**Background**

A consumer brand sells hobby electronics to first-time pilots aged 14 and over. It wants a GPS camera quadcopter with propeller guards, made under contract and sold under its own name. Buyers fly it in gardens and parks, bump into things, and expect to fix small damage themselves. The maker is a plastics toy factory with a hand assembly line.

**Goals**

- Fly 12 minutes on one charge, drawing 37 W on average.
- Lift at least 1.5 times its own weight at full throttle.
- Hold its place outdoors by satellite.
- Carry a 720p camera that tilts from level to straight down at 60 degrees a second. It records to a microSD card (15 x 11 x 1 mm) that the user can reach.
- Keep the blades off a flat wall met at walking pace.
- Let the user change propellers and battery by hand, without tools.
- Show front and rear by lights.
- Stop all motors from one button on the body.

**Constraints**

- Volume: 100,000 a year.
- Size: at most 420 x 420 mm over the guards and 125 mm high, to fit the brand's shelf carton.
- Mass: at most 250 g ready to fly, because many markets require heavier craft to be registered.
- Supply: 7.4 V nominal, 8.4 V full, to suit the brand's charger.
- Landing at 1 m/s with drift: any one foot takes 24 N upward, or 12 N across its arm.
- Use: dry weather, 0 to 40 °C. Radio at 2.4 GHz.
- Cost: 30 US dollars at the factory gate, without the hand controller.
- Tooling: no mould with more than two side movements.
- Labour: semi-skilled, with no matching or adjusting of parts on the line.

# The design

## What 250 g and 12 minutes ask of a rotor

My mass estimate is 297 g, already over the limit, so I size the lift for that. Each rotor carries 0.297 × 9.81 / 4 = 0.73 N in hover. I aim for 1.2 N at full throttle, 1.6 times its share.

A large, slow propeller saves energy. At 180 mm across, the disc is 0.0254 m² and the ideal hover power is 0.73 × √(0.73 / (2 × 1.2 × 0.0254)) = 2.5 W. A real blade needs more: I estimate 8.9 mN m at 4,200 rpm, which is 3.9 W, and 15 mN m at 5,400 rpm for full thrust.

## Choosing the layout

| Question | Chosen | Alternative | Why it loses |
|---|---|---|---|
| Propeller | 180 mm | 200 mm | With the same gaps the craft measures 421 mm. Full thrust needs about 15 × 200/180 = 16.7 mN m, over the drive's 16.2 |
| Drive | brushed motor, geared 6 to 1 | brushed, direct | Hover needs 8.9 mN m; the motor is rated at 2 |
| | | brushless, direct | Meets the torque, but needs four three-phase controllers. The 30 dollar aim decides against it |
| Frame | two X-shaped shells | central body with four tubes | Every tube adds two joints to align by hand |
| Battery | slides in from the rear | hatch in the belly | The camera needs the belly |

The rotor axes lie 137 mm from the centre on the diagonals, 194 mm apart, so neighbouring discs clear each other by about 14 mm. The craft measures 381 mm over its guards and 110 mm to the spinners.

## One moulding that holds the gear mesh

Hand assembly allows no adjusting of gears, so one polycarbonate frame holds both motor and rotor shaft, 12.6 mm apart. A 9-tooth brass pinion drives a 54-tooth acetal gear of module 0.4. The 2.5 mm shaft runs in two 682XZZ bearings with centres 19.8 mm apart.

| Axis | Needed | Available |
|---|---|---|
| Rotor, hover | 8.9 mN m | 2 × 6 × 0.9 = 10.8 mN m |
| Rotor, full throttle | 15 mN m | 3 × 6 × 0.9 = 16.2 mN m |
| Camera tilt | under 0.3 mN m (3 g at 10 mm) | 2.5 mN m |

Full throttle takes 0.015 × 565 / 0.9 = 9.4 W from a 9 W motor, so it is for bursts only. Vents above and below each motor cool it; dry-weather use lets me leave them open.

## Propellers that come off by hand

An acetal adapter is screwed across the shaft. Its flats carry the torque, and a PA6 ring turned by 122 degrees locks the hub. The ring stays on the adapter when the propeller is off. If clockwise and anticlockwise propellers had the same hub, a user could fit the wrong hand, and the craft would tip over at take-off. So a rib in each hub runs in a groove of its adapter, in mirrored corners for the two hands. The wrong hub stops 6 mm above its seat; the right one goes on one way round. The second adapter takes one more mould.

## Landing and bumping

A foot stands 55 mm below its socket and 21.7 mm outboard of it. The 12 N across makes 12 × 55 = 660 N mm at the socket; the 24 N upward makes 24 × 21.7 = 521 N mm. A shank with two flats, 11 mm deep in its socket, has to take these moments and a twist of 12 × 21.7 = 260 N mm; its stresses are still to be worked out. Barbs only keep it in.

The guards reach 3.5 mm beyond the discs toward each side. The top edges of their bands lie 13 to 18 mm below the blades' tips. The guards are meant to hold off a flat wall, but not a finger or a thin branch, and the manual must warn of that. Tilted by more than 8 degrees, the craft touches a wall with its blades first (3.5 mm in 24, at the bands' lower edges), so each band must rise to blade height, its reach set by a wall test; that adds weight.

## Camera under the belly, satellite receiver on top

The camera pod hangs on four hooks and a detent. A micro servo turns the lens carrier. The floor is 20.5 mm below the pod, and 16.7 mm below the lens carrier when the camera looks down. The card goes in through a slot in the pod's floor.

The GPS module lies under the top cap, with an aluminium plate between it and the main board.

## Battery, switches and wires

Two 1,250 mAh cells sit in a case with a protection board. They have 2.6 mm of free height for swelling, with a soft pad in it. Cells, connector and board are good for 15 A; four motors at full throttle take 4 × 2.4 = 9.6 A, and 4 × 3.6 = 14.4 A for the moment in which they speed up. With 0.6 A for the electronics that moment takes the full 15 A, so it must be measured. Besides each motor's own switch there is one of 4 mΩ in their common supply, which loses 14.4² × 0.004 = 0.8 W in that moment. Pressing a sprung latch frees the pack.

Each arm carries a motor pair and a light pair, laid in two forks that keep them clear of the screw bosses. The camera lead draws out, so that its plug can be reached with the pod beside the belly.

## Materials and processes at 100,000 a year

| Pieces | Material | Process | What it asks of the shape |
|---|---|---|---|
| Shells, cap, trim, legs, battery and camera housings | ABS | injection moulding | walls near 1 mm, draft, a slide for the battery's mouth |
| Drive frame, pod lens, light ring | PC | injection moulding | bearing seats cored from opposite mould halves |
| Main gear, collar, adapters | acetal | injection moulding | two slides for each adapter |
| Lock ring | PA6 | injection moulding | windows under the lips |
| Propellers | PA6-GF30 | injection moulding | openings above the hub's feet |
| Guards and plugs | PP | injection moulding | one slide each |
| Pinion | brass C360 | turned, then hobbed | plain bore |
| Rotor shaft | stainless steel 304 | cut from wire, ground, drilled, one flat milled | one diameter |
| GPS shield | aluminium 5052 | stamped | flat |
| Latch spring | stainless steel 304 | coiled | one wire size throughout |
| Boards | FR4 | bought-in parts soldered on | flat |
| Pads | foam | die cut | rounded corners |

Motors, bearings, cells, servo, camera, WiFi and GPS modules, antenna, connectors and screws are bought.

## Assembly and service

1. Screw the battery bay into the lower shell. Build the four drives.
2. Solder the leads to the main board on the bench, then lay drives, lights and board in together.
3. Build up the top, plug in its leads and close the shells with 19 screws from below. Long pins enter first. The shells centre at the waists with 0.25 mm of play; the arms have 0.4 mm for uneven shrinkage.
4. Slide on the camera pod. Push in legs and guards, then fit adapters and propellers.
5. Weld the battery's lid on and push the pack in.

A worn drive lifts out after three screws, once all four guards, legs and adapters are off and the shells are open; its motor leads are unsoldered. That can't be asked of a first-time pilot, so plugs for them have to be worked out.

## Check against the brief

| Target | Verdict |
|---|---|
| 420 x 420 x 125 mm | Met: 381 x 381 x 110 mm, which leaves the raised bands (420 − 381) / 2 = 19 mm more reach on each side |
| 250 g | Missed: about 297 g, to be weighed. 297 − 250 = 47 g must go, and what the raised bands add; what shells and housings can give, at a cost in stiffness, has to be worked out |
| 12 minutes | Hover to be tested: it takes 4.3 A × 0.2 h = 0.86 Ah of 1.25. Met at 37 W and room temperature: the flight takes 37 × 0.2 = 7.4 Wh of 2 × 3.7 × 1.25 = 9.25, which keeps back a fifth. Cells give less at 0 °C; whether the fifth covers that is to be tested. Two 1,000 mAh cells would be 10 g lighter and 12 mm shorter, but the flight would take all they hold |
| 37 W average | To be tested; hover is 4.3 × 7.4 = 32 W |
| Lift 1.5 times weight | To be tested: 1.6 estimated, less on a low pack, and a tenth less misses: lift at 6.6 V has to be worked out |
| 7.4 V supply | Met: two cells in series. Whether the charger's plug fits the pack's socket must be asked of the brand |
| Holding place by satellite; 2.4 GHz radio | To be tested |
| Camera tilt, 720p | 90 degrees and 720p met; 60 degrees a second to be tested |
| Card within reach | Met: the card stands about 1 mm out of a slot in the pod's floor |
| Blades off a flat wall | Missed: the bands lie too low for a tilted craft, and guards may bend by more than 3.5 mm. The shape of raised bands has to be worked out, and their reach by a wall test |
| Changes without tools | Met for propellers and battery |
| Lights | Front and rear lights are separate, but what tells them apart, such as colour, isn't shown and must be settled |
| Stop button | Met: a press resets the controller, which opens each motor's own switch and the one in their common supply. Without the second, a motor whose switch had failed short would run on until the battery was pulled. The finger comes within 24 mm of two discs, so a safer reach has to be found before release |
| Landing loads | To be tested |
| 0 to 40 °C, dry | To be tested, motor heat first |
| Two side movements | Met: the adapters' moulds have the most, two each |
| No adjusting | Gear mesh fixed by the frame, its running to be tested; motors, adapters, propellers and light boards come in two kinds that must be sorted to their arms, and leads by colour. Both adapters are the same grey and fit any shaft, so each hand needs its own colour |
| 100,000 a year | Processes suit it; line output to be tested, with 57 screws a craft the main load |
| 30 dollars | Not costed. Brushed motors, and one drive frame, leg and guard used four times, serve it |

Three changes of shape are still open, and the model that follows doesn't have them: the raised guard bands, a safer reach to the stop button, and lighter shells and housings. All three hold up its release, the first two for safety and the weight for the brief.

design.py (build123d, millimetres) builds the pieces and their assembly, and ends with product, the parts list, where each made piece names the folder of its shop programs. Its other words: bodies: what moves as one, the first standing still; joins: how the copies of a body hold; joints: a tree, each at 0 in the pose drawn; after: joints that move first; holds_by: the pair that keeps a setting, or hand, or load; stops: copies that meet at the end of a range; couples: gears, screws, belts and cables; followers: pushed along until they touch; springs: their two ends; cables: drawn only; order: each copy with the way it comes from, and how far; show: about six seconds of the product at work; comes_out: pulls right out; limbs: a latch, tab or flap that bends as part of its piece; yearly: how many are made in a year; spec: the ratings, loads, sizes and flows of such a product; drives: what moves each axis; tools: tool points with their payload; balances: it walks, flies, swims or balances. Part 1 of 3:

FILE: design.py
"""GPS camera quadcopter, 381 mm over its guards, with four geared brushed motors and a tilting camera."""

import functools
import math

from build123d import *


# Heights are from the floor. On an arm, s runs outward along the diagonal and t across it.
# ---- Airframe
SEAM = 68
WALL = 1.0
RIB = 0.95
STOUT = 1.15  # wall of the smaller mouldings
COVE = 0.5  # radius in the corners between walls, about half their thickness
SKIN_DRAFT = 1.5
ARM_R = 137
POD_R = 17.25
WAIST_SPREAD = 0.02  # the body is this much wider, and shorter, than square
BELLY = 38
# s of the spine, s and t of the rim, top, bottom, fullness above and below
BODY_ROWS = [
    (0, 35.7, 35.7, 82, 33, 2.5, 2.1),
    (15, 41.5, 30, 81.8, 34, 2.5, 2.1),
    (30, 47.5, 24.4, 81.3, 36.8, 2.5, 2.05),
    (44, 54, 18.4, 80.2, 42.5, 2.4, 2.0),
    (57, 62, 13.4, 78.9, 49.5, 2.3, 2.0),
    (70, 71.5, 10.7, 78.3, 54, 2.2, 2.0),
    (84, 84, 9.3, 78.9, 55.5, 2.0, 2.0),
    (98, 98, 8.9, 80.7, 54.8, 2.0, 2.0),
    (111, 111, 9.2, 82.7, 53.4, 2.0, 2.0),
    (124, 124, 9.7, 84.4, 51.8, 2.1, 2.1),
    (ARM_R, ARM_R, 9.8, 84.8, 51.2, 2.1, 2.1),
]
# Heading of each arm, and the angle at which its propeller stands
ARMS = {"front right": (-45, 41), "rear right": (45, 144), "rear left": (135, 36), "front left": (225, 138)}
CLOCKWISE = ("front right", "rear left")

# ---- Vents
VENT_RECESS, VENT_DRAFT = 0.3, 3  # the vents' pins shut on the core at this angle
ROOT_VENT_ROWS = [(49, 3.1, 1.8), (52, 2.85, 1.7), (55, 2.65, 1.5), (57.7, 2.5, 1.4), (60.1, 2.3, 1.3), (62.4, 2.1, 1.2), (64.7, 1.9, 1.1), (67, 1.75, 1.0), (69.2, 1.6, 1.0)]  # s, pitch across, hole
ROOT_FIELD = [(46, 7.2), (71.5, 3.6)]
POD_VENT_LINES = [((121, 2.1), (129.8, 1.8), 5), ((121.5, 4.4), (128.1, 3.8), 4), ((122, 6.6), (126.2, 5.8), 3)]  # first hole, last hole, count
POD_VENT_D = (1.6, 1.1)
POD_FIELD = [(119.3, 0.8), (131.2, 0.8), (126.6, 7), (120.3, 8.2)]
BELLY_VENTS = [(37, (11, 22, 33)), (34.8, (0, 16.5, 28)), (32.6, (10, 22, 39, 47)), (30.4, (0, 44, 54))]  # radius, angles each way from the nose
BELLY_VENT_D = 1.2
GILLS = (44.5, 49, 53.5)
GILL_HALF, GILL_WIDTH, GILL_DEPTH = 10, 2, 0.7

# ---- Screws and bosses: thread-forming screws 1.4 across
SCREW_D, PILOT, CLEAR_HOLE, HEAD_HOLE = 1.4, 1.1, 1.6, 3.2
BOSS_D, TUBE_D, SPIGOT, SPIGOT_D = 3.2, 5.2, 0.8, 3.1
HEAD_SEAT = 2.0  # from a seam to the screw's head
PIN_D = 2.0
WAIST_PLAY, ARM_PLAY = 0.25, 0.4  # the shells centre on the four fits at the waists; those on the arms leave room for uneven shrinkage
LEAD_IN = 0.3  # chamfer on pins, spigots and the mouths of their holes
ROOT_SCREW, ROOT_PIN = (58.3, 11), (53.3, 14.6)
ARM_SCREW, POD_SCREW = (92.4, 4.4), (125.9, 9.4)
WAIST_SCREWS = [(0, -42.6), (46, 0), (-46, 0)]
TAIL_PIN = (0, 43.8)
ARM_RIBS = (66, 104)
FORK_W, FORK_TOP, FORK_SLOT, FORK_FLOOR = 4.2, 73.6, 2.1, 70.2  # a fork on each rib keeps the wires clear of the bosses

# ---- Drive: one spur stage, 6 to 1
MODULE, PINION_TEETH, GEAR_TEETH, SHIFT, BACKLASH = 0.4, 9, 54, 0.4, 0.04
CENTRES = MODULE * (PINION_TEETH + GEAR_TEETH) / 2
RATIO = GEAR_TEETH / PINION_TEETH
GEAR_Z, GEAR_FACE, GEAR_HUB = 57.1, 2.1, 2.5  # the rim runs midway between the pod's wall and the frame
PINION_Z, PINION_FACE, PINION_BORE, PINION_D = 56.6, 3.0, 1.0, 4.6  # the tips are turned down to keep a land
MOTOR_D, MOTOR_L, MOTOR_SHAFT_D, MOTOR_SHAFT_L, KNURL_D = 10, 20, 1.0, 4.5, 1.14  # 1020 can
MOTOR_PLAY, SLEEVE_SLOT = 0.03, 4  # the foot of the sleeve sets the mesh, and two slots let air at the can
FRAME_Z, FRAME_WALL, TOWER_TOP, TOWER_D, SLEEVE_TOP = 59.6, 1.0, 82, 8.2, 72
MOTOR_Z = FRAME_Z + FRAME_WALL
EARS = [(0, 13.3), (0, -13.3), (-21.2, 0)]
EAR_Z, EAR_SEAT, EAR_D, EAR_BOSS, EAR_PLAY, WEB_TOP = 65, 66.5, 4.8, 2.9, 0.25, 70  # each ear sits over a boss of the lower shell and is screwed to it
BEARING = (2.5, 6, 2.6)  # 682XZZ: bore, outside, width
SHAFT_D, SHAFT_Z, SHAFT_TOP, SHAFT_CHAMFER, CROSS_Z, CROSS_D = 2.5, GEAR_Z - GEAR_HUB, 96.8, 0.3, 95.3, 1.3
SHAFT_FLAT, SHAFT_FLAT_Z = 0.85, 92.8  # from the axis, and where it begins: it clocks the adapter
COLLAR_D, COLLAR_STEP, COLLAR_TOP, SHAFT_HOLE = 8.4, 2.2, 86.9, 9.4

# ---- Propeller and its lock
ADAPTER_Z, ADAPTER_TOP, ADAPTER_D, ADAPTER_NECK, ADAPTER_FLATS, CROSS_SINK = 87, 99, 8, 6.8, 5, 1.8
RING_BARB, RING_BARB_W = 0.3, 1.5  # the lock ring snaps over two barbs of the neck, and turns on them
HAND_KEY, HAND_KEY_SIZE = (-3, 2.3), (2, 1)  # a rib in the hub and a groove in the adapter, mirrored for the other hand, keep a propeller off the wrong rotor
RING_Z, RING_D, RING_FLOOR, RING_H, RING_TEETH = 90, 14, 0.85, 2.6, 28
LIP_R, FOOT_R, FOOT_W, FOOT_H = 4.25, 5.2, 3.2, 0.85  # bayonet between ring and hub
HUB_Z, HUB_TOP, HUB_D, HUB_RECESS, HUB_WAIST = 92.7, 101, 12.5, 10.2, 4.8
BAND_H, DOME_D, DOME_H, RECESS_H = 1.6, 12, 7.4, 1.1
GATE_PAD, GATE_PAD_D = (2.8, 0), 1.5  # the hub is fed under the spinner's hollow, clear of the band's seat
# radius, leading edge, trailing edge, height of the leading edge, drop to the trailing edge, thickness
BLADE_ROWS = [(4.5, 3.6, -3.6, 99.4, 3.0, 2.2), (10, 6.0, -7.6, 99.7, 5.3, 1.9), (16, 7.3, -10.9, 99.9, 7.3, 1.6), (22, 7.9, -13.9, 100, 8.8, 1.4), (28, 8.2, -15.6, 100, 9.2, 1.3),
              (34, 8.1, -15, 100, 8.4, 1.25), (42, 7.9, -13.4, 100, 7.0, 1.2), (52, 7.4, -11.4, 100, 5.5, 1.1), (62, 6.9, -9.6, 100, 4.3, 1.1), (72, 6.4, -7.8, 100, 3.3, 1.05),
              (82, 5.7, -6.1, 100, 2.5, 1.0), (91, 5.1, -4.6, 100, 1.9, 1.0)]
PROP_R, BLADE_EDGE, EDGE_BULGE, CAMBER = 90, 0.85, 0.3, 0.05

# ---- Pod light
LENS_W, LENS_H, SURROUND = 6.3, 14.2, STOUT
SURROUND_S, LENS_S, WING_T, WING_Z = 13.8, 14.3, 5.3, 2.4
LENS_EAR_Z, LENS_EAR = 3.3, (1.1, 1.4)  # four ears trap the lens between surround and board
LIGHT_S, LIGHT_W, LIGHT_H, LIGHT_T, LIGHT_CORNER = 12.95, 8, 14.4, 0.8, 2  # the board and its slot
LIGHT_PADS = [(1.4, 5.2), (-1.4, 5.2)]  # plus and minus
SOLDER_ROOM = (4, 11.8, 0.5)  # in the lens's back, over the pads, whichever way up it goes in

# ---- Guard and leg
SADDLE, SADDLE_HALF, SADDLE_SLOT, SADDLE_ARCH = 1.3, 7.2, 4.7, 9.5
GUARD_PEG, GUARD_PEG_D, GUARD_PEG_TOP = (9, 9.2), 2.2, 60
GUARD_DIMPLE, GUARD_RIDGE = (1.2, 56.6), (1.4, 0.9)  # across and the height of its floor; wide and proud
PLUG_S, PLUG_D, PLUG_SEAT, PLUG_HEAD, PLUG_LOOP = 11, 2.8, 84.7, (4.8, 1.6), 3.4  # the plug and its strap are a moulding of their own
PLUG_BOSS_Z, PLUG_SHOULDER, PLUG_BARB, PLUG_SLIT = SEAM + LIGHT_H / 2 + 0.2, (3.6, 1.9), 0.4, (1, 7)  # its split tip clicks in under the shell's boss
SPOKE_ROOT, GUARD_THICK, GUARD_RISE, GUARD_KNEE = (16.2, 6.0), 1.7, 3.8, 74
# height over the seam, reach of the band, radius of the band, half span, corner radius, upward sweep beyond the knee
GUARD_EDGES = [(-2, 104, 70.5, 48.3, 7.5, 16), (2.2, 99.4, 80, 46.9, 7, 19)]
LEG_S, LEG_TOP, LEG_SPLAY, LEG_D, FOOT_D, LEG_THICK = 83.6, 55, 23.5, 8, 10, 7.6
SOCKET_D, SOCKET_TOP, LEG_BLEND = 11.9, 66, 5
SHANK_D, SHANK_FLATS, SHANK_PLAY, SHANK_HOLLOW, SHANK_RING, SHANK_NOSE, BARB = 9.5, 8.2, 0.08, (2.65, 2.42), 2.4, 2, 0.3
BARB_X, BARB_W, BARB_RAMP = -2.3, 1, 25  # the barbs stand at the free edge of the shank's cheeks, and their backs slope

# ---- Top: bezel, light ring, cap and button
TOP_HALF, TOP_SIDE_R, TOP_CORNER_R = 31.2, 110, 17
LOBE_Y, LOBE_R, LOBE_BLEND, LOBE_HALF, LOBE_SEAT = -34, 10.5, 16, 11, 76
LEDGE, BEZEL_TOP, BEZEL_W, GLOW_W, GLOW_RIBS = 78.5, 81.7, 2.5, 2.2, 96
LOBE_SLOPE = [(-29, BEZEL_TOP), (-37, 80.2), (-45, 77)]
CAP_TOP, CAP_SCREW = 85.2, 18.5
BUTTON_Y, BUTTON_W, BUTTON_L, BUTTON_EAR, STEM_D, BUTTON_TRAVEL = -36.5, 11.5, 7.5, 77.8, 3, 0.25
BUTTON_FLOAT = 0.3  # the button rests on the switch, this far under the bezel, so that no stack of tolerances holds the switch shut
SHIELD, SHIELD_R, SHIELD_T = 43, 3, 0.3
GPS_SLOT, GPS_SLOT_Y, SPRUE_HOLE = (11, 5), 22, 8
GLOW_LED_X, GLOW_LED_Z = 25.6, 74.1

# ---- Boards
BOARD_W, BOARD_FRONT, BOARD_REAR, BOARD_Z, BOARD_T, BOARD_CORNER = 65, -39.5, 15.5, 62.5, 1.0, 1
BOARD_TOP = BOARD_Z + BOARD_T
BOARD_SCREWS = [(20, -29.5), (-20, -29.5), (20, 0.5), (-20, 0.5)]
SWITCH_Y, SWITCH_H = -35.5, 5
SENSOR_Y, COVER, COVER_H, COVER_NOTCH = -13.5, 19, 7, (6, 2)
SENSOR, SENSOR_CORNER, SENSOR_LANDS, FOAM_H, FOAM_R = 14, 1, 5.4, 2, 2
ANTENNA_Y, ANTENNA_D = 38.7, 4.8
# Where the leads meet the main board; of a pair, plus comes first
EDGE_PAD_X = 30.5
MOTOR_PADS, LAMP_PADS = ({arm: [(EDGE_PAD_X if "right" in arm else -EDGE_PAD_X, y) for y in (front if "front" in arm else rear)] for arm in ARMS}
                         for front, rear in (((-28.5, -31.5), (-25, -22)), ((-37.2, -34.8), (13, 10.5))))
CAMERA_PADS = [(-7.5 - 2.4 * k, -37.8) for k in range(4)]
GPS_SOCKET, RING_SOCKET, SOCKET_PITCH, COAX_PAD, FLEX_LANDS, FLEX_PITCH = (-17.5, 8.5), (14, -36.9), 1.25, (21, 10), -1.5, 1

# ---- Battery and its bay
PACK_W, PACK_FRONT, PACK_TAIL, PACK_Z, PACK_TOP, PACK_WALL, PACK_LID, PACK_PLAY = 41, -24, 63, 40.7, 58.9, 0.9, 1.1, 0.2
CELL, CELL_Y, CELL_PAD = (36, 60, 6.8), 17, (20, 30, 4)  # 2.6 lie free over the cells, twice what they swell; the pad is squeezed by a third
TABS, TAB = (11, -11), (5, 0.2)  # the cells' nickel tabs
DIRECTOR, DIRECTOR_INSET = 0.3, 0.45  # the ridge that melts when the lid is welded on
SOCKET, SOCKET_Z, GUARDIAN = (14, 6, 5.5), 52.5, (36, 3.2)
PLUG_Y, PLUG_BACK, PLUG_GAP, BLADES, BLADE_SIZE = -30.5, -32.5, 0.6, (3.75, -3.75), (0.8, 5, 3)  # the gap is left when the pack is home
TOOTH_Y, TOOTH, PRESS_Y, PRESS, LATCH_LIFT = 51, (7, 2.6), 58.4, (12, 5.4), 1.5
TOOTH_RELIEF = 0.3  # off the tooth's back, so that it drops into its window on the longest pack
LATCH_Y, LATCH_PLATE, LATCH_STEM_D, LATCH_SLEEVE = 55.5, (14, 11.6, 1.2), 2.6, (4.9, 6)
SPRING_D, SPRING_WIRE, SPRING_FREE = 6.4, 0.45, 21.5
TUNNEL_Y, TUNNEL_END = 31, 55
RAIL_X, RAIL_Y, RAIL_L = 16, 7.25, 37.5
BAY_SCREWS = [(25, -18), (-25, -18), (25, 24), (-25, 24)]
BAY_PINS = [(10.5, 33.3), (-10.5, 33.3)]
BAY_ROOF = PACK_TOP + PACK_PLAY

# ---- Camera pod
CAM_Z, CAM_TOP = 27.5, BELLY - 0.05
# height, half width, nose, tail, corner radius
CAM_HOOD = [(CAM_Z, 26.5, -31, 28, 13), (31, 26, -30.8, 27.5, 13), (34.5, 24.6, -30.4, 26.2, 13), (CAM_TOP, 22.3, -29.7, 24, 13)]
CAM_DISH = [(CAM_Z, 26.5, -31, 28, 13), (25.5, 25.8, -30.3, 25.6, 13), (23.5, 23.7, -28.6, 21, 12.5), (21.8, 19.6, -25.6, 13.5, 11), (20.5, 12.5, -20.5, 3, 8)]
CAM_FLOOR = CAM_DISH[-1][0]
TILT_Y, DRUM_R, DRUM_W, SNOUT_D, SNOUT_L, TRUNNION_D = -21, 7, 11.6, 10.4, 10.8, 3
GRILLE_HALF, GRILLE_TOP, GRILLE_HOLE, BROW = 22.5, 35.8, 1.2, (1.3, 0.6)  # the brow round the grille: wide and proud
SERVO, SERVO_X = (10.5, 13.4, 6.2), 8.6
CAM_SCREWS = [(18.5, -4), (-18.5, -4), (18, 10), (-18, 10)]
HOOKS, HOOK_W, HOOK_SLIDE, HOOK_Z = [(16.5, -15), (-16.5, -15), (11, 11), (-11, 11)], 3.6, 3, BELLY + WALL + 0.15
DETENT, DETENT_H = (7, 3.5), 0.8
LEAD_HOLE, LEAD_PORT, LEAD_SLOT, HATCH = (-11, -26.4), (7.4, 3.8), 3.8, (16, 18)  # the port passes the lead's plug, and the hatch a fingertip
WIFI, WIFI_Y, WIFI_Z, WIFI_SCREWS, WIFI_SOCKET = (28, 26, 1), 4, 27, [(11, -6), (-11, 12)], (-7.4, -2)
WIFI_PLUG_Z, CARD_SOCKET = 33.7, (2.8, 14, 12.5)
CARD_SLOT, CARD_SLOT_Y = (3, 26), 8.5

ON_BASE = (Align.CENTER, Align.CENTER, Align.MIN)
ADD, CUT, KEEP = Mode.ADD, Mode.SUBTRACT, Mode.INTERSECT
CENTRE = [(0, 0)]


# ---------------------------------------------------------------- Features that many pieces share
def slope(degrees):
    return math.tan(math.radians(degrees))


def both(*spots):
    """Each spot and its mirror image across the arm."""
    return [(s, hand * t) for s, t in spots for hand in (1, -1)]


def on_arm(heading, s, t):
    """Where (s, t) of an arm lies in the plan."""
    c, n = math.cos(math.radians(heading)), math.sin(math.radians(heading))
    return (s * c - t * n, s * n + t * c)


def post(spots, foot, tip, d, mode=ADD, draft=0.6):
    """Round posts or holes, d across at the height tip and growing by the draft toward the height foot."""
    high, r = abs(tip - foot), d / 2
    wide = r + high * slope(draft)
    with Locations(*[(x, y, min(foot, tip)) for x, y in spots]):
        if draft:
            Cone(*((wide, r) if tip > foot else (r, wide)), high, align=ON_BASE, mode=mode)
        else:
            Cylinder(r, high, align=ON_BASE, mode=mode)


def dowel(spots, foot, tip, d, lead=LEAD_IN, draft=0):
    """Round pins or spigots, d across under a chamfered tip."""
    neck = tip - math.copysign(lead, tip - foot)
    post(spots, foot, neck, d, draft=draft)
    post(spots, neck, tip, d - 2 * lead, draft=45)


def lead_in(spots, mouth, way, d, mode=CUT, lead=LEAD_IN):
    """The chamfer at the mouths of holes, d across, that run up (1) or down (-1) from that height."""
    post(spots, mouth, mouth + way * lead, d, mode, 45)


def pad(spots, size, foot, tip, mode=ADD, draft=0.6, r=0):
    """Rectangular ribs or pockets, of that size at the height tip and growing by the draft toward the height foot."""
    grow = abs(tip - foot) * slope(draft)
    with BuildSketch(Plane((0, 0, foot), (1, 0, 0), (0, 0, tip - foot))) as base:
        with Locations(*[(x, y if tip > foot else -y) for x, y in spots]):
            w, h = size[0] + 2 * grow, size[1] + 2 * grow
            RectangleRounded(w, h, r + grow) if r else Rectangle(w, h)
    extrude(base.sketch, abs(tip - foot), taper=draft, mode=mode)


def rise(outline, foot, tip, mode=ADD, draft=0):
    """An outline of the plan, drawn from the height foot to the height tip, narrowing by the draft."""
    faces = [Pos(0, 0, foot) * (f if f.normal_at().Z * (tip - foot) > 0 else -f) for f in outline.faces()]
    extrude(faces, abs(tip - foot), taper=draft, mode=mode)


def inside_corners(part):
    """The edges at which two faces of a piece meet in a hollow corner."""
    normals = {}
    for face in part.faces():
        for edge in face.edges():
            normals.setdefault(edge, []).append(face.normal_at(edge @ 0.5))
    folds = {edge: pair[0] - pair[-1] for edge, pair in normals.items() if pair[0].get_angle(pair[-1]) > 45}
    return ShapeList(edge for edge, fold in folds.items() if part.is_inside(edge @ 0.5 + fold * 0.05))


def two_flats(d, flats):
    with BuildSketch() as outline:
        Circle(d / 2)
        Rectangle(d + 1, flats, mode=KEEP)
    return outline.sketch


def meet(a, ra, b, rb):
    """The point ra from a and rb from b, on the left of the way from a to b."""
    way, far = (b - a).normalized(), (b - a).length
    along = (ra * ra - rb * rb + far * far) / (2 * far)
    return a + way * along + Vector(-way.Y, way.X) * math.sqrt(ra * ra - along * along)


def arc_chain(circles, inset):
    """A closed outline, anticlockwise, of arcs that touch: (centre, radius), negative for a hollow one."""
    touch = [a + (b - a) * ((ra - inset) / (ra - rb)) for (a, ra), (b, rb) in zip(circles, circles[1:] + circles[:1])]
    ends = zip(circles, touch[-1:] + touch, touch)
    return Face(Wire([Edge.make_three_point_arc(p, c + (p + q - c * 2).normalized() * abs(r - inset), q) for (c, r), p, q in ends]))


def cushion(half_x, half_y, corner_r, y=0.0):
    """The circles of a rounded square with gently bulging sides, from its right side on."""
    sides = [Vector(half_x - TOP_SIDE_R, y), Vector(0, y + half_y - TOP_SIDE_R), Vector(TOP_SIDE_R - half_x, y), Vector(0, y + TOP_SIDE_R - half_y)]
    corners = [meet(a, TOP_SIDE_R - corner_r, b, TOP_SIDE_R - corner_r) for a, b in zip(sides, sides[1:] + sides[:1])]
    return [circle for side, corner in zip(sides, corners) for circle in ((side, TOP_SIDE_R), (corner, corner_r))]


def ball(r, s=0.0, z=0.0, side=0):
    """A sphere on an arm's line, or its upper (1) or lower (-1) half."""
    return Pos(s, 0, z) * Rot(0, 0, 0 if side else 180) * Solid.make_sphere(r, angle1=0 if side > 0 else -90, angle2=0 if side < 0 else 90)


# ---------------------------------------------------------------- The skin of the airframe
def blend(rows, u):
    """The row at u on a smooth curve through the rows; the first and last only steer it."""
    k = min(max(int(u), 0), len(rows) - 4)
    f = u - k
    return [b + f / 2 * (c - a + f * (2 * a - 5 * b + 4 * c - d + f * (3 * (b - c) + d - a))) for a, b, c, d in zip(*rows[k:k + 4])]


def body_row(u):
    spine, rim, half, *rest = BODY_ROWS[1]
    return blend([(-spine, half, rim, *rest), *BODY_ROWS, [2 * b - a for a, b in zip(*BODY_ROWS[-2:])]], u)


def skin_point(u, v, side, hand):
    """The skin at row u, from the rim (v = 0) to the spine (v = 1), above (side 1) or below the seam, on one hand of the arm."""
    row, ahead = body_row(u), body_row(u + 0.01)
    spine, rim, half = row[:3]
    k = 3 if side > 0 else 4
    out, up, n = math.cos(v * math.pi / 2), math.sin(v * math.pi / 2), row[k + 2]
    size = (abs(out) ** n + abs(up) ** n) ** (1 / n)
    out, up = out / size, up / size
    out *= 1 - slope(SKIN_DRAFT) * up * abs(row[k] - SEAM) / half
    crown = row[k] + (ahead[k] - row[k]) / (ahead[0] - spine) * (rim - spine) * out * (1 - out) ** 2
    s, t = spine + (rim - spine) * out, hand * half * out
    spread = 1 + WAIST_SPREAD * 2 * s * t / (s * s + t * t + 1e-9) * (1 - (u / (len(BODY_ROWS) - 1)) ** 2)
    return Vector(s * spread, t * spread, SEAM + (crown - SEAM) * up)


def inset_point(u, v, side, hand, inset):
    """The point that lies inset under the skin. Points on the quarter's flat faces stay on them."""
    step = lambda du, dv: skin_point(u + du, v + dv, side, hand) - skin_point(u - du, v - dv, side, hand)
    normal = step(0, 1e-3).cross(step(1e-3, 0)).normalized() * (side * hand) * -1
    normal = Vector(normal.X * (u < len(BODY_ROWS) - 1), normal.Y * (v < 1), normal.Z * (v > 0))
    if u == 0:
        along = (normal.X + hand * normal.Y) / 2 * (v < 1)
        normal = Vector(along, hand * along, normal.Z)
    return skin_point(u, v, side, hand) + normal.normalized() * inset


@functools.cache
def quarter(side, inset=0.0):
    """One arm with its pod and its quarter of the body, above (1) or below (-1) the seam, as a solid along +X."""
    sections = []
    for u in (k / 2 for k in range(2 * len(BODY_ROWS) - 1)):
        edges = []
        for hand in (1, -1):
            at = lambda v: inset_point(u, v, side, hand, inset)
            points, ways = [at(k / 8) for k in range(9)], [(at(0.011) - at(0.001)) * 12.5, (at(0.999) - at(0.989)) * 12.5]
            if u == 0:
                ways = [Vector((w.X + hand * w.Y) / 2, hand * (w.X + hand * w.Y) / 2, w.Z) for w in ways]
            if u == len(BODY_ROWS) - 1:
                ways = [Vector(0, w.Y, w.Z) for w in ways]
            edges.append(Edge.make_spline(points[::hand], [w * hand for w in ways[::hand]], parameters=list(range(9)), scale=False))
        sections.append(Wire(edges))
    skin = Shell.make_loft(sections)
    rims = [e for e in skin.edges() if abs((e @ 0.5).Z - SEAM) < 1e-3]
    waists = [e for e in skin.edges() if abs((e @ 0.5).X - abs((e @ 0.5).Y)) < 1e-3]
    ends = [e for e in skin.edges() if abs((e @ 0.5).X - ARM_R) < 1e-3]
    corner, middle, last = lambda u, v, hand: inset_point(u, v, side, hand, inset), Vector(0, 0, SEAM), len(BODY_ROWS) - 1
    axis, tip = Edge.make_line(middle, corner(0, 1, 1)), Edge.make_line(corner(last, 0, 1), corner(last, 0, -1))
    spokes = {hand: Edge.make_line(middle, corner(0, 0, hand)) for hand in (1, -1)}
    flats = [[*rims, tip, *spokes.values()], [*ends, tip], *([e, axis, spokes[1 if (e @ 0.5).Y > 0 else -1]] for e in waists)]
    arm = Solid(Shell([*skin.faces(), *(Face(Wire(edges)) for edges in flats)]))
    return arm.fuse(ball(POD_R - inset, ARM_R, SEAM, side))


def skim(outline, side, depth):
    """What lies over an outline of the arm's plan, outside the skin sunk by depth: the cutter of a shallow recess."""
    with BuildPart() as cutter:
        rise(outline, SEAM + side * 3, SEAM + side * 40)
        add(quarter(side, depth), mode=CUT)
    return cutter.part


def vent_fields(side, grow=0.0):
    """The sunk fields round the vents of an arm: two on the pod, and above the seam one at the root."""
    fields = [(POD_FIELD, 0.6), ([(s, -t) for s, t in POD_FIELD[::-1]], 0.6), ([*both(ROOT_FIELD[0]), *both(ROOT_FIELD[1])[::-1]], 1.5)]
    with BuildSketch() as outline:
        for corners, r in fields[:3 if side > 0 else 2]:
            with BuildSketch() as field:
                Polygon(*corners, align=None)
                fillet(field.vertices(), r)
                offset(amount=grow) if grow else None
    return outline.sketch


def pod_vents(side):
    """The holes over or under a motor."""
    holes = []
    for (s0, t0), (s1, t1), count in POD_VENT_LINES:
        for f in (k / (count - 1) for k in range(count)):
            holes += [((*spot, SEAM), POD_VENT_D[0] + f * (POD_VENT_D[1] - POD_VENT_D[0])) for spot in both((s0 + f * (s1 - s0), t0 + f * (t1 - t0)))]
    return vent_pins(holes, quarter(side), (0, 0, side))


def root_vents():
    return vent_pins([((s, k * pitch, SEAM), d) for s, pitch, d in ROOT_VENT_ROWS for k in (-1.5, -0.5, 0.5, 1.5)], quarter(1), (0, 0, 1))


def vent_pins(holes, body, outward):
    """The taper that pierces a wall at each hole, given by a point behind the wall and the hole's size in the middle of the wall."""
    pins, grow, sunk, proud, middle = [], slope(VENT_DRAFT), 4, 3, VENT_RECESS + WALL / 2
    for start, d in holes:
        skin = max((p for p, _ in body.find_intersection_points(Axis(start, outward))), key=Vector(outward).dot)
        sections = [Wire.make_circle(d / 2 + (middle + high) * grow, Plane(skin + Vector(outward) * high, z_dir=outward)) for high in (-sunk, -middle, proud)]
        pins.append(Solid.make_loft(sections))
    return pins


def lens_outline(grow, s):
    """The pod lens's oval, grown all round, across the arm at s from the pod's centre."""
    with BuildSketch(Plane.YZ.offset(s)) as outline:
        SlotOverall(LENS_H + 2 * grow, LENS_W + 2 * grow, rotation=90)
    return outline.sketch


def lens_notch():
    with BuildPart() as notch:
        extrude(Pos(ARM_R, 0, SEAM) * lens_outline(SURROUND + 0.05, SURROUND_S - 0.1), 8)
    return notch.part


def screw_hand(heading):
    """The outer screws of the front arms lie on the forward side, those of the rear arms on the outer side; pins lie opposite."""
    return -1 if math.cos(math.radians(heading)) > 0 else 1


HEADINGS = [heading for heading, _ in ARMS.values()]
ODD_SCREWS = [*(on_arm(h, s, screw_hand(h) * t) for h in HEADINGS for s, t in (ARM_SCREW, POD_SCREW)), *WAIST_SCREWS]  # those that not every quarter has alike
ODD_PINS = [*(on_arm(h, s, -screw_hand(h) * t) for h in HEADINGS for s, t in (ARM_SCREW, POD_SCREW)), TAIL_PIN]
SHELL_SCREWS = [on_arm(h, *spot) for h in HEADINGS for spot in both(ROOT_SCREW)] + ODD_SCREWS
SHELL_PINS = [on_arm(h, *spot) for h in HEADINGS for spot in both(ROOT_PIN)] + ODD_PINS
ARM_SCREWS, ARM_PINS = ([spot for spot in spots if spot not in (*WAIST_SCREWS, TAIL_PIN)] for spots in (SHELL_SCREWS, SHELL_PINS))
FRAME_POSTS = [(ARM_R + s, t) for s, t in EARS]
CAP_SCREWS = [(x * CAP_SCREW, y * CAP_SCREW) for x in (1, -1) for y in (1, -1)]
GLOW_LEDS = [(GLOW_LED_X, 0), (-GLOW_LED_X, 0)]
ABOVE, BELOW = SEAM + 25, BELLY - 10  # clear of both shells


def four_arms(arm):
    """A quarter and its mirror images, joined into the X."""
    front = Rot(0, 0, -45) * arm
    rear = front.mirror(Plane.XZ)
    return front.fuse(rear, front.mirror(Plane.YZ), rear.mirror(Plane.YZ))


@functools.cache
def mid_wall(side):
    """The body up to the middle of a shell's wall: bosses and ribs end there."""
    return four_arms(quarter(side, WALL / 2))


def top_outline(inset=0.0):
    return arc_chain(cushion(TOP_HALF, TOP_HALF, TOP_CORNER_R), inset)


def bezel_outline(inset=0.0):
    """The top's outline with the button's lobe in place of its front side."""
    circles, lobe = cushion(TOP_HALF, TOP_HALF, TOP_CORNER_R), Vector(0, LOBE_Y)
    hollow = meet(circles[7][0], TOP_CORNER_R + LOBE_BLEND, lobe, LOBE_R + LOBE_BLEND)
    circles[6:7] = [(Vector(-hollow.X, hollow.Y), -LOBE_BLEND), (lobe, LOBE_R), (hollow, -LOBE_BLEND)]
    return arc_chain(circles, inset)


def lobe_outline(inset=0.0):
    """The part of the bezel in front of the ring, where the shell falls away."""
    with BuildSketch() as outline:
        add(bezel_outline(inset))
        with Locations((0, -TOP_HALF - 0.8 - inset - 10)):
            Rectangle(2 * (LOBE_HALF - inset), 20, mode=KEEP)
    return outline.sketch


# ---------------------------------------------------------------- Shells
def upper_quarter():
    with BuildPart() as ribs:
        post([(ARM_R + PLUG_S, 0)], ABOVE, PLUG_BOSS_Z, PLUG_D + 2 * WALL + 0.1)
        pad([(s, 0) for s in ARM_RIBS], (RIB, 40), ABOVE, SEAM + 7)
        pad([(ARM_R - CENTRES + 1, 0)], (5, RIB), ABOVE, MOTOR_Z + MOTOR_L + 0.3)  # keeps the motor down in mesh
        post(both(ROOT_SCREW, ROOT_PIN, ARM_SCREW, POD_SCREW), ABOVE, SEAM, BOSS_D)
        post(both((POD_SCREW[0] - 1.1, POD_SCREW[1] + 0.9)), ABOVE, SEAM, BOSS_D - 1)  # ties the pod's bosses to its wall
    with BuildPart() as holes:
        post([(ARM_R, 0)], SEAM + 10, ABOVE, SHAFT_HOLE, draft=0)
        post([(ARM_R + PLUG_S, 0)], SEAM + 15, SEAM + 5, PLUG_D + 0.08, draft=0.55)
        add(lens_notch())
    with BuildPart() as arm:
        add(quarter(1))
        add(skim(vent_fields(1), 1, VENT_RECESS), mode=CUT)
        add(quarter(1, WALL) - skim(vent_fields(1, 0.5), 1, WALL + VENT_RECESS) - ribs.part, mode=CUT)
        add(holes.part, mode=CUT)
    return arm.part


def upper_blank():
    """The upper shell without its vents."""
    with BuildPart() as fittings:
        rise(top_outline(-WALL - 0.1), LEDGE - WALL, ABOVE)
        rise(lobe_outline(-WALL - 0.1), LOBE_SEAT - WALL, ABOVE)
        post([*WAIST_SCREWS, TAIL_PIN], ABOVE, SEAM, BOSS_D)
        add(mid_wall(1), mode=KEEP)
        # The pins enter first, and draw the shells into line for the spigots
        dowel(SHELL_SCREWS, SEAM, SEAM - SPIGOT, SPIGOT_D)
        for spots, play in (([TAIL_PIN], WAIST_PLAY), (ARM_PINS, ARM_PLAY)):
            dowel(spots, SEAM, SEAM - 2.2, PIN_D - play, 0.4)
        post(GLOW_LEDS, LEDGE - 0.5, GLOW_LED_Z + 1, 5.2)
        post([(0, SWITCH_Y)], LOBE_SEAT - 0.5, LOBE_SEAT - 4, STEM_D + 2.2)
    with BuildPart() as openings:
        rise(bezel_outline(-0.1), LEDGE, ABOVE)
        rise(lobe_outline(-0.1), LOBE_SEAT, LEDGE)
        pad([(0, GPS_SLOT_Y)], GPS_SLOT, LEDGE - 2, LEDGE, draft=0, r=1)
        post(CENTRE, LEDGE - 2, LEDGE, SPRUE_HOLE, draft=0)
        post(CAP_SCREWS, LEDGE - 2, LEDGE, CLEAR_HOLE, draft=0)
        post(GLOW_LEDS, SEAM, LEDGE, 3.05, draft=0.55)
        post([(0, SWITCH_Y)], SEAM, LOBE_SEAT, STEM_D + 0.1)
        post(SHELL_SCREWS, SEAM - SPIGOT, SEAM + 4, PILOT - 0.05)
    with BuildPart() as shell:
        add([four_arms(upper_quarter()), fittings.part])
        add(openings.part, mode=CUT)
    return shell.part


def upper_vents():
    return [Rot(0, 0, heading) * pin for pin in root_vents() + pod_vents(1) for heading in HEADINGS]


def make_upper_shell():
    with BuildPart() as shell:
        add(upper_blank())
        add(upper_vents(), mode=CUT)
    return shell.part


def gill_outline(grow=0.0):
    with BuildSketch() as outline:
        for s in GILLS:
            SlotArc(Edge.make_three_point_arc((s - 1, -GILL_HALF), (s, 0), (s - 1, GILL_HALF)), GILL_WIDTH + 2 * grow)
    return outline.sketch


def shank_outline(grow=0.0):
    """A leg's shank at its root; the flats keep the leg from turning."""
    return two_flats(SHANK_D + grow, SHANK_FLATS + grow)


def lower_quarter():
    holder, forks = (ARM_R + LIGHT_S + 3, 0), [(s, 0) for s in ARM_RIBS]
    with BuildPart() as ribs:
        pad(CENTRE, (200, 200), BELOW, BELLY + WALL, draft=0)
        # The drive's bosses and the leg's socket, tied to the walls
        dowel(FRAME_POSTS, BELOW, EAR_SEAT, EAR_BOSS, draft=0.6)
        pad(both((ARM_R, EARS[0][1] + 2)), (RIB, 4), BELOW, EAR_Z - 0.5)
        pad([FRAME_POSTS[2]], (RIB, 40), BELOW, EAR_Z - 4)
        pad([(LEG_S, 0)], (RIB, 40), BELOW, SOCKET_TOP - 1)
        pad([((ARM_RIBS[0] + LEG_S) / 2, 0)], (LEG_S - ARM_RIBS[0], RIB), BELOW, SOCKET_TOP - 4)
        pad(forks, (RIB, FORK_W), BELOW, FORK_TOP)
        post(both(ROOT_SCREW), BELOW, SEAM, TUBE_D)
        post(both(ROOT_PIN), BELOW, SEAM, PIN_D + 2 * RIB)
        pad([holder], (8.2, 13), SEAM - POD_R, SEAM + 1)
        pad(forks, (RIB, 40), BELOW, SEAM - 8.5)
    with BuildPart() as holes:
        pad(CENTRE, (200, 200), BELOW, BELLY, draft=0)
        rise(Pos(LEG_S, 0) * shank_outline(SHANK_PLAY), LEG_TOP, SOCKET_TOP, draft=0.6)
        rise(Pos(LEG_S, 0) * shank_outline(SHANK_PLAY + 0.8), LEG_TOP, LEG_TOP + 0.5, draft=45)
        post(FRAME_POSTS, EAR_SEAT, EAR_SEAT - 4.3, PILOT - 0.05)
        pad(forks, (3, FORK_SLOT), FORK_TOP, FORK_FLOOR)
        post([(ARM_R + s, t) for s, t in both(GUARD_PEG)], BELOW + 15, SEAM - 5, GUARD_PEG_D + 0.2, draft=0)
        post(both(ROOT_SCREW), BELOW + 15, SEAM - HEAD_SEAT, HEAD_HOLE)
        # Slots for the light board and for the wings of the lens surround
        add(lens_notch())
        pad([holder], (10, LIGHT_W - 2), SEAM + 1, SEAM - LIGHT_H / 2 + 1.5)
        pad([(ARM_R + LIGHT_S + LIGHT_T / 2, 0)], (LIGHT_T + 0.12, LIGHT_W + 0.2), SEAM + 1, SEAM - LIGHT_H / 2)
        pad([(ARM_R + SURROUND_S + STOUT / 2, 0)], (STOUT + 0.1, 2 * WING_T + 0.2), SEAM + 1, SEAM - WING_Z - 0.1, draft=0)
    with BuildPart() as arm:
        add(quarter(-1))
        add([skim(gill_outline(), -1, GILL_DEPTH), skim(vent_fields(-1), -1, VENT_RECESS)], mode=CUT)
        add(quarter(-1, WALL) - skim(gill_outline(RIB), -1, WALL + GILL_DEPTH) - skim(vent_fields(-1, 0.5), -1, WALL + VENT_RECESS) - ribs.part, mode=CUT)
        post([(LEG_S, 0)], LEG_TOP, SOCKET_TOP, SOCKET_D - 0.2)
        pad(forks, (RIB, FORK_W), SEAM, FORK_TOP)
        add(holes.part, mode=CUT)
    return arm.part


def battery_way(y0, y1):
    """The passage that the battery slides in; it widens toward its mouth."""
    with BuildPart() as way:
        with BuildSketch(Plane.XZ.offset(-y1)):
            with Locations((0, (PACK_Z + PACK_TOP) / 2)):
                flare = (y1 - TUNNEL_Y) * slope(0.6)
                grow = 2 * (PACK_PLAY + flare)
                RectangleRounded(PACK_W + grow, PACK_TOP - PACK_Z + grow, COVE + flare)
        extrude(amount=y1 - y0, taper=0.6)
    return way.part


def belly_vents():
    spots = [on_arm(angle - 90, r + 2.5 * math.sin(math.radians(2 * angle)) ** 2, 0) for r, angles in BELLY_VENTS for angle in sorted({*angles, *(-a for a in angles)})]
    return vent_pins([((*spot, SEAM), BELLY_VENT_D) for spot in spots], mid_wall(-1), (0, 0, -1))


HOOK_SLOTS = [(x, y - HOOK_SLIDE / 2) for x, y in HOOKS]
RAIL = PACK_Z - PACK_PLAY
TUNNEL_W = PACK_W + 2 * (PACK_PLAY + WALL) + 0.2
TUNNEL_TOP = BAY_ROOF + WALL + 0.1
ANTENNA_Z = TUNNEL_TOP + 0.3 + ANTENNA_D / 2

def lower_blank():
    """The lower shell without its vents."""
    with BuildPart() as rails:
        # Two rails carry the battery to the sill of its mouth, and are blended into the floor
        pad([(0, RAIL_Y)], (2 * RAIL_X + 3, RAIL_L + 2), BELOW, BELLY + WALL, draft=0)
        pad([(RAIL_X, RAIL_Y), (-RAIL_X, RAIL_Y)], (RIB + 0.1, RAIL_L), BELLY, RAIL, r=COVE)
        pad([(0, TUNNEL_Y - 5)], (2 * RAIL_X + 3, 2), BELLY, RAIL, draft=0)
        fillet(inside_corners(rails.part), COVE)
    with BuildPart() as fittings:
        add(rails.part)
        post(ODD_SCREWS, BELOW, SEAM, TUBE_D)
        post(ODD_PINS, BELOW, SEAM, PIN_D + 2 * RIB)
        pad([(0, -48)], (RIB, 6), BELOW, SEAM - 1)
        pad([(50, 0), (-50, 0)], (4, RIB), BELOW, SEAM - 1)
        post(BAY_SCREWS, BELOW, BAY_ROOF, BOSS_D)
        post(BOARD_SCREWS[:2], BELOW, BOARD_Z, BOSS_D)
        pad([(0, TUNNEL_Y + 15)], (TUNNEL_W + 0.2, 30), BELOW, TUNNEL_TOP)
        pad([(0, TUNNEL_Y - 2.9)], (TUNNEL_W, 6.2), BELOW, RAIL - 0.5)
        add(mid_wall(-1), mode=KEEP)
        pad(CENTRE, (100, 100), BELOW, BELLY + WALL / 2, CUT, 0)
        # The battery's mouth stands out of the belly
        pad([(0, (TUNNEL_Y - 6 + TUNNEL_END) / 2)], (TUNNEL_W, TUNNEL_END - TUNNEL_Y + 6), RAIL, RAIL - WALL - 0.1, draft=0)
        pad([(0, (TUNNEL_Y + 0.5 + TUNNEL_END) / 2)], (TUNNEL_W, TUNNEL_END - TUNNEL_Y - 0.5), RAIL + 12, RAIL)
        dowel(BAY_PINS, TUNNEL_TOP, TUNNEL_TOP + 2, PIN_D - 0.2)
        pad([(x, ANTENNA_Y) for x in (10, 18)], (1.6, ANTENNA_D + 1.2), TUNNEL_TOP, ANTENNA_Z - 0.5, draft=0)
        with Locations((14, ANTENNA_Y, ANTENNA_Z)):
            Cylinder(ANTENNA_D / 2 + 0.03, 12, rotation=(0, 90, 0), mode=CUT)
    with BuildPart() as openings:
        add(battery_way(TUNNEL_Y - 1, TUNNEL_Y + 30))
        pad([(0, (PACK_FRONT + TUNNEL_Y) / 2)], (PACK_W + 2 * PACK_PLAY, TUNNEL_Y - PACK_FRONT), RAIL, RAIL + 3, draft=0)
        pad([(0, TOOTH_Y)], (TOOTH[0] + 1, TOOTH[1] + 0.4), BELOW, RAIL + 1, draft=0)
        pad(HOOK_SLOTS, (HOOK_W + 0.3, HOOK_SLIDE + 1.4), BELOW, RAIL - 0.5, draft=0)
        post([DETENT], BELOW, RAIL - 0.5, 2.6, draft=0)
        pad([LEAD_HOLE], LEAD_PORT, BELOW, RAIL + 3, draft=0, r=1)
        post(ODD_SCREWS, BELOW, SEAM - HEAD_SEAT, HEAD_HOLE)
        post(SHELL_SCREWS, SEAM - HEAD_SEAT, SEAM, SCREW_D + ARM_PLAY, draft=0)
        for spots, play in ((WAIST_SCREWS, WAIST_PLAY), (ARM_SCREWS, ARM_PLAY)):
            post(spots, SEAM - SPIGOT, SEAM, SPIGOT_D + play, draft=0)
            lead_in(spots, SEAM, -1, SPIGOT_D + play, ADD)
        post(SHELL_PINS, SEAM, SEAM - 2.8, PIN_D)
        lead_in(SHELL_PINS, SEAM, -1, PIN_D + 0.04, ADD)
        post(BAY_SCREWS, BAY_ROOF, BAY_ROOF - 5, PILOT - 0.05)
        post(BOARD_SCREWS[:2], BOARD_Z, BOARD_Z - 5, PILOT - 0.05)
    with BuildPart() as shell:
        add([four_arms(lower_quarter()), fittings.part])
        add(openings.part, mode=CUT)
    return shell.part


def lower_vents():
    return belly_vents() + [Rot(0, 0, heading) * pin for pin in pod_vents(-1) for heading in HEADINGS]


def make_lower_shell():
    with BuildPart() as shell:
        add(lower_blank())
        add(lower_vents(), mode=CUT)
    return shell.part


# ---------------------------------------------------------------- Top
BEZEL_FOOT = LEDGE + 1
GLOW_FOOT = BEZEL_FOOT + 1
CAP_INSET = BEZEL_W + GLOW_W + 0.1


def lobe_crown(lift=0.0):
    """All that lies above the falling top of the bezel's lobe, raised by lift."""
    with BuildPart() as air:
        with BuildSketch(Plane.YZ):
            with BuildLine():
                arc = ThreePointArc(*[(y, z + lift) for y, z in LOBE_SLOPE])
                Polyline(arc @ 1, (LOBE_SLOPE[-1][0], ABOVE), (LOBE_SLOPE[0][0], ABOVE), arc @ 0)
            make_face()
        extrude(amount=TOP_HALF, both=True)
    return air.part


def button_outline(grow=0.0):
    with BuildSketch() as outline:
        with Locations((0, BUTTON_Y)):
            Ellipse(BUTTON_W / 2 + grow, BUTTON_L / 2 + grow)
    return outline.sketch


def make_bezel():
    with BuildPart() as bezel:
        rise(bezel_outline(), LEDGE, BEZEL_TOP)
        fillet(bezel.edges().group_by(Axis.Z)[-1], 1.2)
        rise(lobe_outline(), LOBE_SEAT, LEDGE)
        add(lobe_crown(), mode=CUT)
        rise(top_outline(BEZEL_W), BEZEL_FOOT, ABOVE, CUT)
        rise(top_outline(BEZEL_W + 1.2), LEDGE, BEZEL_FOOT, CUT)
        rise(button_outline(0.15), LOBE_SEAT, ABOVE, CUT)
        pad([(0, BUTTON_Y)], (BUTTON_W + 3.4, 3.4), LOBE_SEAT, BUTTON_EAR + BUTTON_FLOAT, CUT, 0)
        pad([(0, BUTTON_Y + 3)], (9, 4), LOBE_SEAT, LEDGE, CUT, 0)
    return bezel.part


def make_light_ring():
    with BuildPart() as ring:
        rise(top_outline(BEZEL_W + 0.1), BEZEL_FOOT, BEZEL_TOP + 0.2)
        rise(top_outline(CAP_INSET - 0.1), GLOW_FOOT, ABOVE, CUT)
        rise(top_outline(CAP_INSET + 1.2), BEZEL_FOOT, GLOW_FOOT, CUT)
        # Prisms across the top scatter the light
        line = top_outline(BEZEL_W + GLOW_W / 2).wire()
        notch = Pos(0, 0, 0.25) * Rot(45, 0, 0) * Solid.make_box(4, 0.9, 0.9, Plane((-2, -0.45, -0.45)))
        places = [(line @ (k / GLOW_RIBS), line % (k / GLOW_RIBS)) for k in range(GLOW_RIBS)]
        add([Pos(p.X, p.Y, BEZEL_TOP + 0.2) * Rot(0, 0, math.degrees(math.atan2(way.X, -way.Y))) * notch for p, way in places], mode=CUT)
    return ring.part


def cap_body(inset):
    """The cap's outside, or its inside at inset: a skirt, a shoulder and a flat crown."""
    with BuildPart() as body:
        rise(top_outline(CAP_INSET + inset), GLOW_FOOT, CAP_TOP - inset, draft=2)
        fillet(body.edges().group_by(Axis.Z)[-1], 3 - inset)
    return body.part


def make_top_cap():
    with BuildPart() as cap:
        add(cap_body(0))
        add(cap_body(RIB), mode=CUT)
        post(CAP_SCREWS, CAP_TOP - 0.7, LEDGE, BOSS_D)
        post(CAP_SCREWS, LEDGE, CAP_TOP - RIB, PILOT, CUT, 0)
    return cap.part


def make_power_button():
    foot = BUTTON_EAR - STOUT
    with BuildPart() as hollow:
        rise(button_outline(-STOUT), foot, foot + 8, draft=1)
        add(lobe_crown(-0.4), mode=CUT)
        post([(0, SWITCH_Y)], foot + 8, foot, STEM_D - 0.1, CUT)
        pad([(0, SWITCH_Y + 1.5)], (1.6, 3), foot + 8, foot, CUT)
    with BuildPart() as button:
        rise(button_outline(), foot, foot + 8, draft=0.6)
        add(lobe_crown(0.8), mode=CUT)
        pad([(0, BUTTON_Y)], (BUTTON_W + 3, 3), foot, BUTTON_EAR)
        add(hollow.part, mode=CUT)
        post([(0, SWITCH_Y)], foot, BOARD_TOP + SWITCH_H, STEM_D - 0.35, draft=0.8)
    return button.part


def make_gps_shield():
    with BuildPart() as shield:
        with BuildSketch():
            RectangleRounded(SHIELD, SHIELD, SHIELD_R)
            with Locations(*CAP_SCREWS):
                Circle(CLEAR_HOLE / 2, mode=CUT)
        extrude(amount=SHIELD_T)
    return shield.part


# ---------------------------------------------------------------- Drive unit (origin: the rotor's axis)
def gear_outline(teeth, shift, outside=None):
    """Involute teeth at 20 degrees, the first one on +X."""
    pitch, angle = MODULE * teeth / 2, math.radians(20)
    base, root, tip = pitch * math.cos(angle), pitch + MODULE * (shift - 1.25), outside / 2 if outside else pitch + MODULE * (shift + 1)
    involute = lambda a: math.tan(a) - a
    thick = (MODULE * (math.pi / 2 + 2 * shift * math.tan(angle)) - BACKLASH) / (2 * pitch)
    half = lambda r: math.degrees(thick + involute(angle) - involute(math.acos(min(base / r, 1))))
    flank = (root, (max(base, root) + tip) / 2, tip)
    edges = []
    for at in (360 * k / teeth for k in range(teeth)):
        up, down = [on_arm(at - half(r), r, 0) for r in flank], [on_arm(at + half(r), r, 0) for r in flank[::-1]]
        edges += [Edge.make_three_point_arc(*up), Edge.make_line(up[-1], down[0]), Edge.make_three_point_arc(*down), Edge.make_line(down[-1], on_arm(at + 360 / teeth - half(root), root, 0))]
    return Face(Wire(edges))


def make_main_gear():
    with BuildPart() as gear:
        rise(gear_outline(GEAR_TEETH, -SHIFT), 0, GEAR_FACE)
        post(CENTRE, 0, 0.6, 17.6, CUT, 0)
        post(CENTRE, GEAR_FACE - 0.6, GEAR_FACE, 17.6, CUT, 0)
        post(CENTRE, 0.6, -GEAR_HUB, 5)
        post(CENTRE, 0.6, GEAR_FACE, 5, draft=0)
        post(CENTRE, GEAR_FACE, FRAME_Z - GEAR_Z, 3.5, draft=0)
        post([on_arm(72 * k, 5.9, 0) for k in range(5)], 0, GEAR_FACE, 3.8, CUT, 0)
        post(CENTRE, -GEAR_HUB, FRAME_Z - GEAR_Z, SHAFT_D - 0.06, CUT, 0)
    return gear.part


def make_pinion():
    with BuildPart() as pinion:
        rise(gear_outline(PINION_TEETH, SHIFT, PINION_D), 0, PINION_FACE)
        post(CENTRE, 0, PINION_FACE, PINION_BORE, CUT, 0)
    return pinion.part


def make_rotor_shaft():
    with BuildPart() as shaft:
        Cylinder(SHAFT_D / 2, SHAFT_TOP - SHAFT_Z, align=ON_BASE)
        chamfer(shaft.edges().filter_by(GeomType.CIRCLE), SHAFT_CHAMFER)
        with Locations((0, 0, CROSS_Z - SHAFT_Z)):
            Cylinder(CROSS_D / 2, 2 * SHAFT_D, rotation=(0, 90, 0), mode=CUT)
        pad([(SHAFT_FLAT + 1, 0)], (2, SHAFT_D), SHAFT_FLAT_Z - SHAFT_Z, SHAFT_TOP - SHAFT_Z, CUT, 0)
    return shaft.part


def make_drive_frame():
    """Drafted both ways from the underside of its ears."""
    motor, top, ear, sleeve, (_, seat, wide) = [(-CENTRES, 0)], TOWER_TOP - FRAME_Z, EAR_Z - FRAME_Z, SLEEVE_TOP - FRAME_Z, BEARING
    with BuildPart() as frame:
        for spots, d, high in ((CENTRE, TOWER_D, top), (motor, MOTOR_D + 2.4, sleeve)):
            post(spots, ear, high, d)
            post(spots, ear, 0, d + 2 * (high - 2 * ear) * slope(0.6))
        pad([(-5.3, 0)], (3.4, 2), ear, sleeve - 1)
        pad([(-5.3, 0)], (3.4, 2.05), ear, 0)
        for tip, short in ((WEB_TOP - FRAME_Z, 0), (0.9, 0.1)):
            pad(CENTRE, (1.2, 2 * (EARS[0][1] - 1.95 - short)), ear, tip)
            pad([(EARS[2][0] + 2.9, 0)], (2 - 2 * short, 3), ear, tip)
        post(EARS, ear, SEAM - FRAME_Z, EAR_D)
        post(EARS, ear, EAR_SEAT - FRAME_Z, EAR_BOSS + EAR_PLAY, CUT, 0)
        lead_in(EARS, ear, 1, EAR_BOSS + EAR_PLAY, lead=0.2)
        post(EARS, ear, SEAM - FRAME_Z, SCREW_D + EAR_PLAY, CUT, 0)
        # The motor slips home on the floor and is bedded in silicone adhesive, which bears its heat and leaves the polycarbonate unstressed.
        # Both bearings are pressed lightly on shoulders. Gear and collar keep the bearings in, and a rib of the upper shell the motor
        post(motor, sleeve, FRAME_WALL, MOTOR_D + MOTOR_PLAY, CUT, 0.55)
        post(motor, sleeve, sleeve - LEAD_IN, MOTOR_D + MOTOR_PLAY + 0.2, CUT, 35)
        pad(motor, (SLEEVE_SLOT, 2 * MOTOR_D), sleeve, ear, CUT)
        post(motor, 0, FRAME_WALL, 5.4, CUT, 0)
        post(CENTRE, top, 0, seat - 1.3, CUT)
        for mouth, way in ((0, 1), (top, -1)):
            post(CENTRE, mouth, mouth + way * wide, seat - 0.03, CUT, 0)
            post(CENTRE, mouth, mouth + way * 0.3, seat - 0.03, CUT, 35)
    return frame.part


def make_collar():
    """It carries the rotor's weight on the upper bearing; the adapter stands close over it, so it can't creep up the shaft."""
    high = COLLAR_TOP - TOWER_TOP
    with BuildPart() as collar:
        post(CENTRE, COLLAR_STEP, high, COLLAR_D)
        fillet(collar.edges().group_by(Axis.Z)[-1], 0.5)
        post(CENTRE, COLLAR_STEP, 0.6, 5.4)
        post(CENTRE, 0.6, 0, 3.5, draft=0)
        post(CENTRE, 0, high, SHAFT_D - 0.06, CUT, 0)
    return collar.part


# ---------------------------------------------------------------- Propeller and lock (origin: on the axis, at each piece's foot)
SHOULDER, BARB_TOP = RING_Z + RING_FLOOR + 0.05, RING_Z - 0.05  # the lock ring's floor lies between them
HUB_SOLE = SHOULDER + 0.05 - HUB_Z  # underside of the hub's two feet


def keyed_adapter(hand):
    """It goes on one way only, by the shaft's flat, and down to the floor of its bore: there the cross holes are in line. Its hand is its propeller's."""
    shoulder, screw, top, floor = SHOULDER - ADAPTER_Z, CROSS_Z - ADAPTER_Z, ADAPTER_TOP - ADAPTER_Z, SHAFT_TOP - ADAPTER_Z
    neck, barb, bore, step = ADAPTER_NECK / 2, BARB_TOP - ADAPTER_Z, SHAFT_D + 0.06, SHAFT_FLAT_Z + 0.2 - ADAPTER_Z
    with BuildPart() as barbs:
        with BuildSketch(Plane.XZ):
            Polygon((0, 0), (neck - 0.1, 0), (neck + RING_BARB - 0.02, barb / 2), (neck + RING_BARB, barb), (0, barb), align=None)
        revolve(axis=Axis.Z)
        pad(CENTRE, (ADAPTER_D + 1, RING_BARB_W), barb, 0, KEEP)
    with BuildPart() as hole:
        post(CENTRE, 0, floor, bore, draft=0)
        with BuildSketch(Plane.XZ):
            Polygon((bore / 2, step), (bore / 2, floor), (SHAFT_FLAT + 0.03, floor), (SHAFT_FLAT + 0.03, step + 0.4), align=None)
        extrude(amount=bore, both=True, mode=CUT)
        lead_in(CENTRE, 0, 1, bore, ADD)
        post(CENTRE, floor, top, PILOT, draft=0)
    with BuildPart() as adapter:
        rise(two_flats(ADAPTER_D, ADAPTER_FLATS), shoulder, top, draft=0.6)
        chamfer(adapter.edges().group_by(Axis.Z)[-1], LEAD_IN)
        rise(two_flats(ADAPTER_NECK, ADAPTER_FLATS), shoulder, 0, draft=0.6)
        add(barbs.part)
        add(hole.part, mode=CUT)
        post(CENTRE, top, top - 1.3, HEAD_HOLE - 0.3, CUT)  # room for the head of the spinner's screw
        pad([(HAND_KEY[0], hand * HAND_KEY[1])], [v + 0.2 for v in HAND_KEY_SIZE], top, HUB_Z - ADAPTER_Z, CUT)  # in a corner that the drive doesn't load
        with Locations(Plane.YZ.offset(ADAPTER_D / 2) * Pos(0, screw)):
            CounterBoreHole(0.5, 1.3, CROSS_SINK, ADAPTER_D + 1)
            Cylinder(CROSS_D / 2, ADAPTER_D, mode=CUT)
    return adapter.part


def make_adapter_a():
    return keyed_adapter(-1)


def make_adapter_b():
    return keyed_adapter(1)


def sector(r0, r1, a0, a1):
    """A part of a ring between two angles, and the same part opposite."""
    with BuildSketch() as outline:
        Circle(r1)
        Circle(r0, mode=CUT)
        with BuildSketch(mode=KEEP):
            for turn in (0, 180):
                Polygon((0, 0), *(on_arm(turn + a, 2 * r1, 0) for a in (a0, (a0 + a1) / 2, a1)), align=None)
    return outline.sketch


RING_BORE, RING_CLOCK, LIP_ANGLES, LOCK_TURN = FOOT_R + 0.3, 45, (40, 71), (-3, 119)  # it turns from shut to open, stop to stop
FINGER_ROOT, FINGER_TIP, FINGER_SLIT, PIP_ANGLE, PIP_D = -32, 2.75, 0.9, 21, 1.3


def make_lock_ring():
    with BuildPart() as ring:
        with BuildSketch():
            Circle(RING_D / 2)
            with PolarLocations(RING_D / 2 + 0.15, RING_TEETH):
                Circle(0.45, mode=CUT)
            with Locations(Rot(0, 0, 110) * Pos(RING_D / 2, 0)):
                SlotOverall(3.2, 2.4)
        extrude(amount=RING_H)
        post(CENTRE, RING_FLOOR, RING_H, 2 * RING_BORE, CUT, 0)
        post(CENTRE, 0, RING_FLOOR, ADAPTER_NECK + 0.15, CUT, 0)
        # Each lip has a window under it and a stop at one end
        rise(sector(LIP_R, RING_BORE + 0.1, *LIP_ANGLES), RING_FLOOR + FOOT_H + 0.22, RING_H)
        rise(sector(LIP_R, RING_BORE, FINGER_ROOT, LIP_ANGLES[1]), 0, RING_FLOOR, CUT)
        rise(sector(LIP_R, RING_BORE + 0.1, LIP_ANGLES[1], LIP_ANGLES[1] + 12), RING_FLOOR, RING_H)
        # At its other end a slit frees a finger of the wall, whose pip clicks in behind the hub's foot
        pad([(way * (LIP_R + 1.6), way * (FINGER_TIP + FINGER_SLIT / 2)) for way in (1, -1)], (4, FINGER_SLIT), 0, RING_H, CUT, 0)
        post([on_arm(turn + PIP_ANGLE, RING_BORE + 0.05, 0) for turn in (0, 180)], 0, RING_H, PIP_D, draft=0)
    return ring.part


def blade_line(row, hand, f):
    """The point of a blade's mean line at the part f of its chord."""
    r, lead, trail, high, drop, _ = row
    return Vector(r, hand * (lead + f * (trail - lead)), high - HUB_Z - 0.4 - f * drop + 4 * CAMBER * (lead - trail) * f * (1 - f))


def blade_section(row, hand):
    parts = [k / 6 for k in range(7)]
    half = lambda f: Vector(0, 0, BLADE_EDGE + (row[5] - BLADE_EDGE) * math.sin(math.pi * f ** 0.75)) / 2
    top, under = ([blade_line(row, hand, f) + half(f) * side for f in parts] for side in (1, -1))
    nose, tail = (blade_line(row, hand, f) + Vector(0, hand * way * EDGE_BULGE, 0) for f, way in ((0, 1), (1, -1)))
    return Wire([Edge.make_spline(top, parameters=parts), Edge.make_three_point_arc(top[-1], tail, under[-1]),
                 Edge.make_spline(under[::-1], parameters=parts), Edge.make_three_point_arc(under[0], nose, top[0])])


def foot_outline():
    with BuildSketch() as outline:
        Circle(FOOT_R)
        Rectangle(FOOT_W, HUB_D, mode=KEEP)
    return outline.sketch
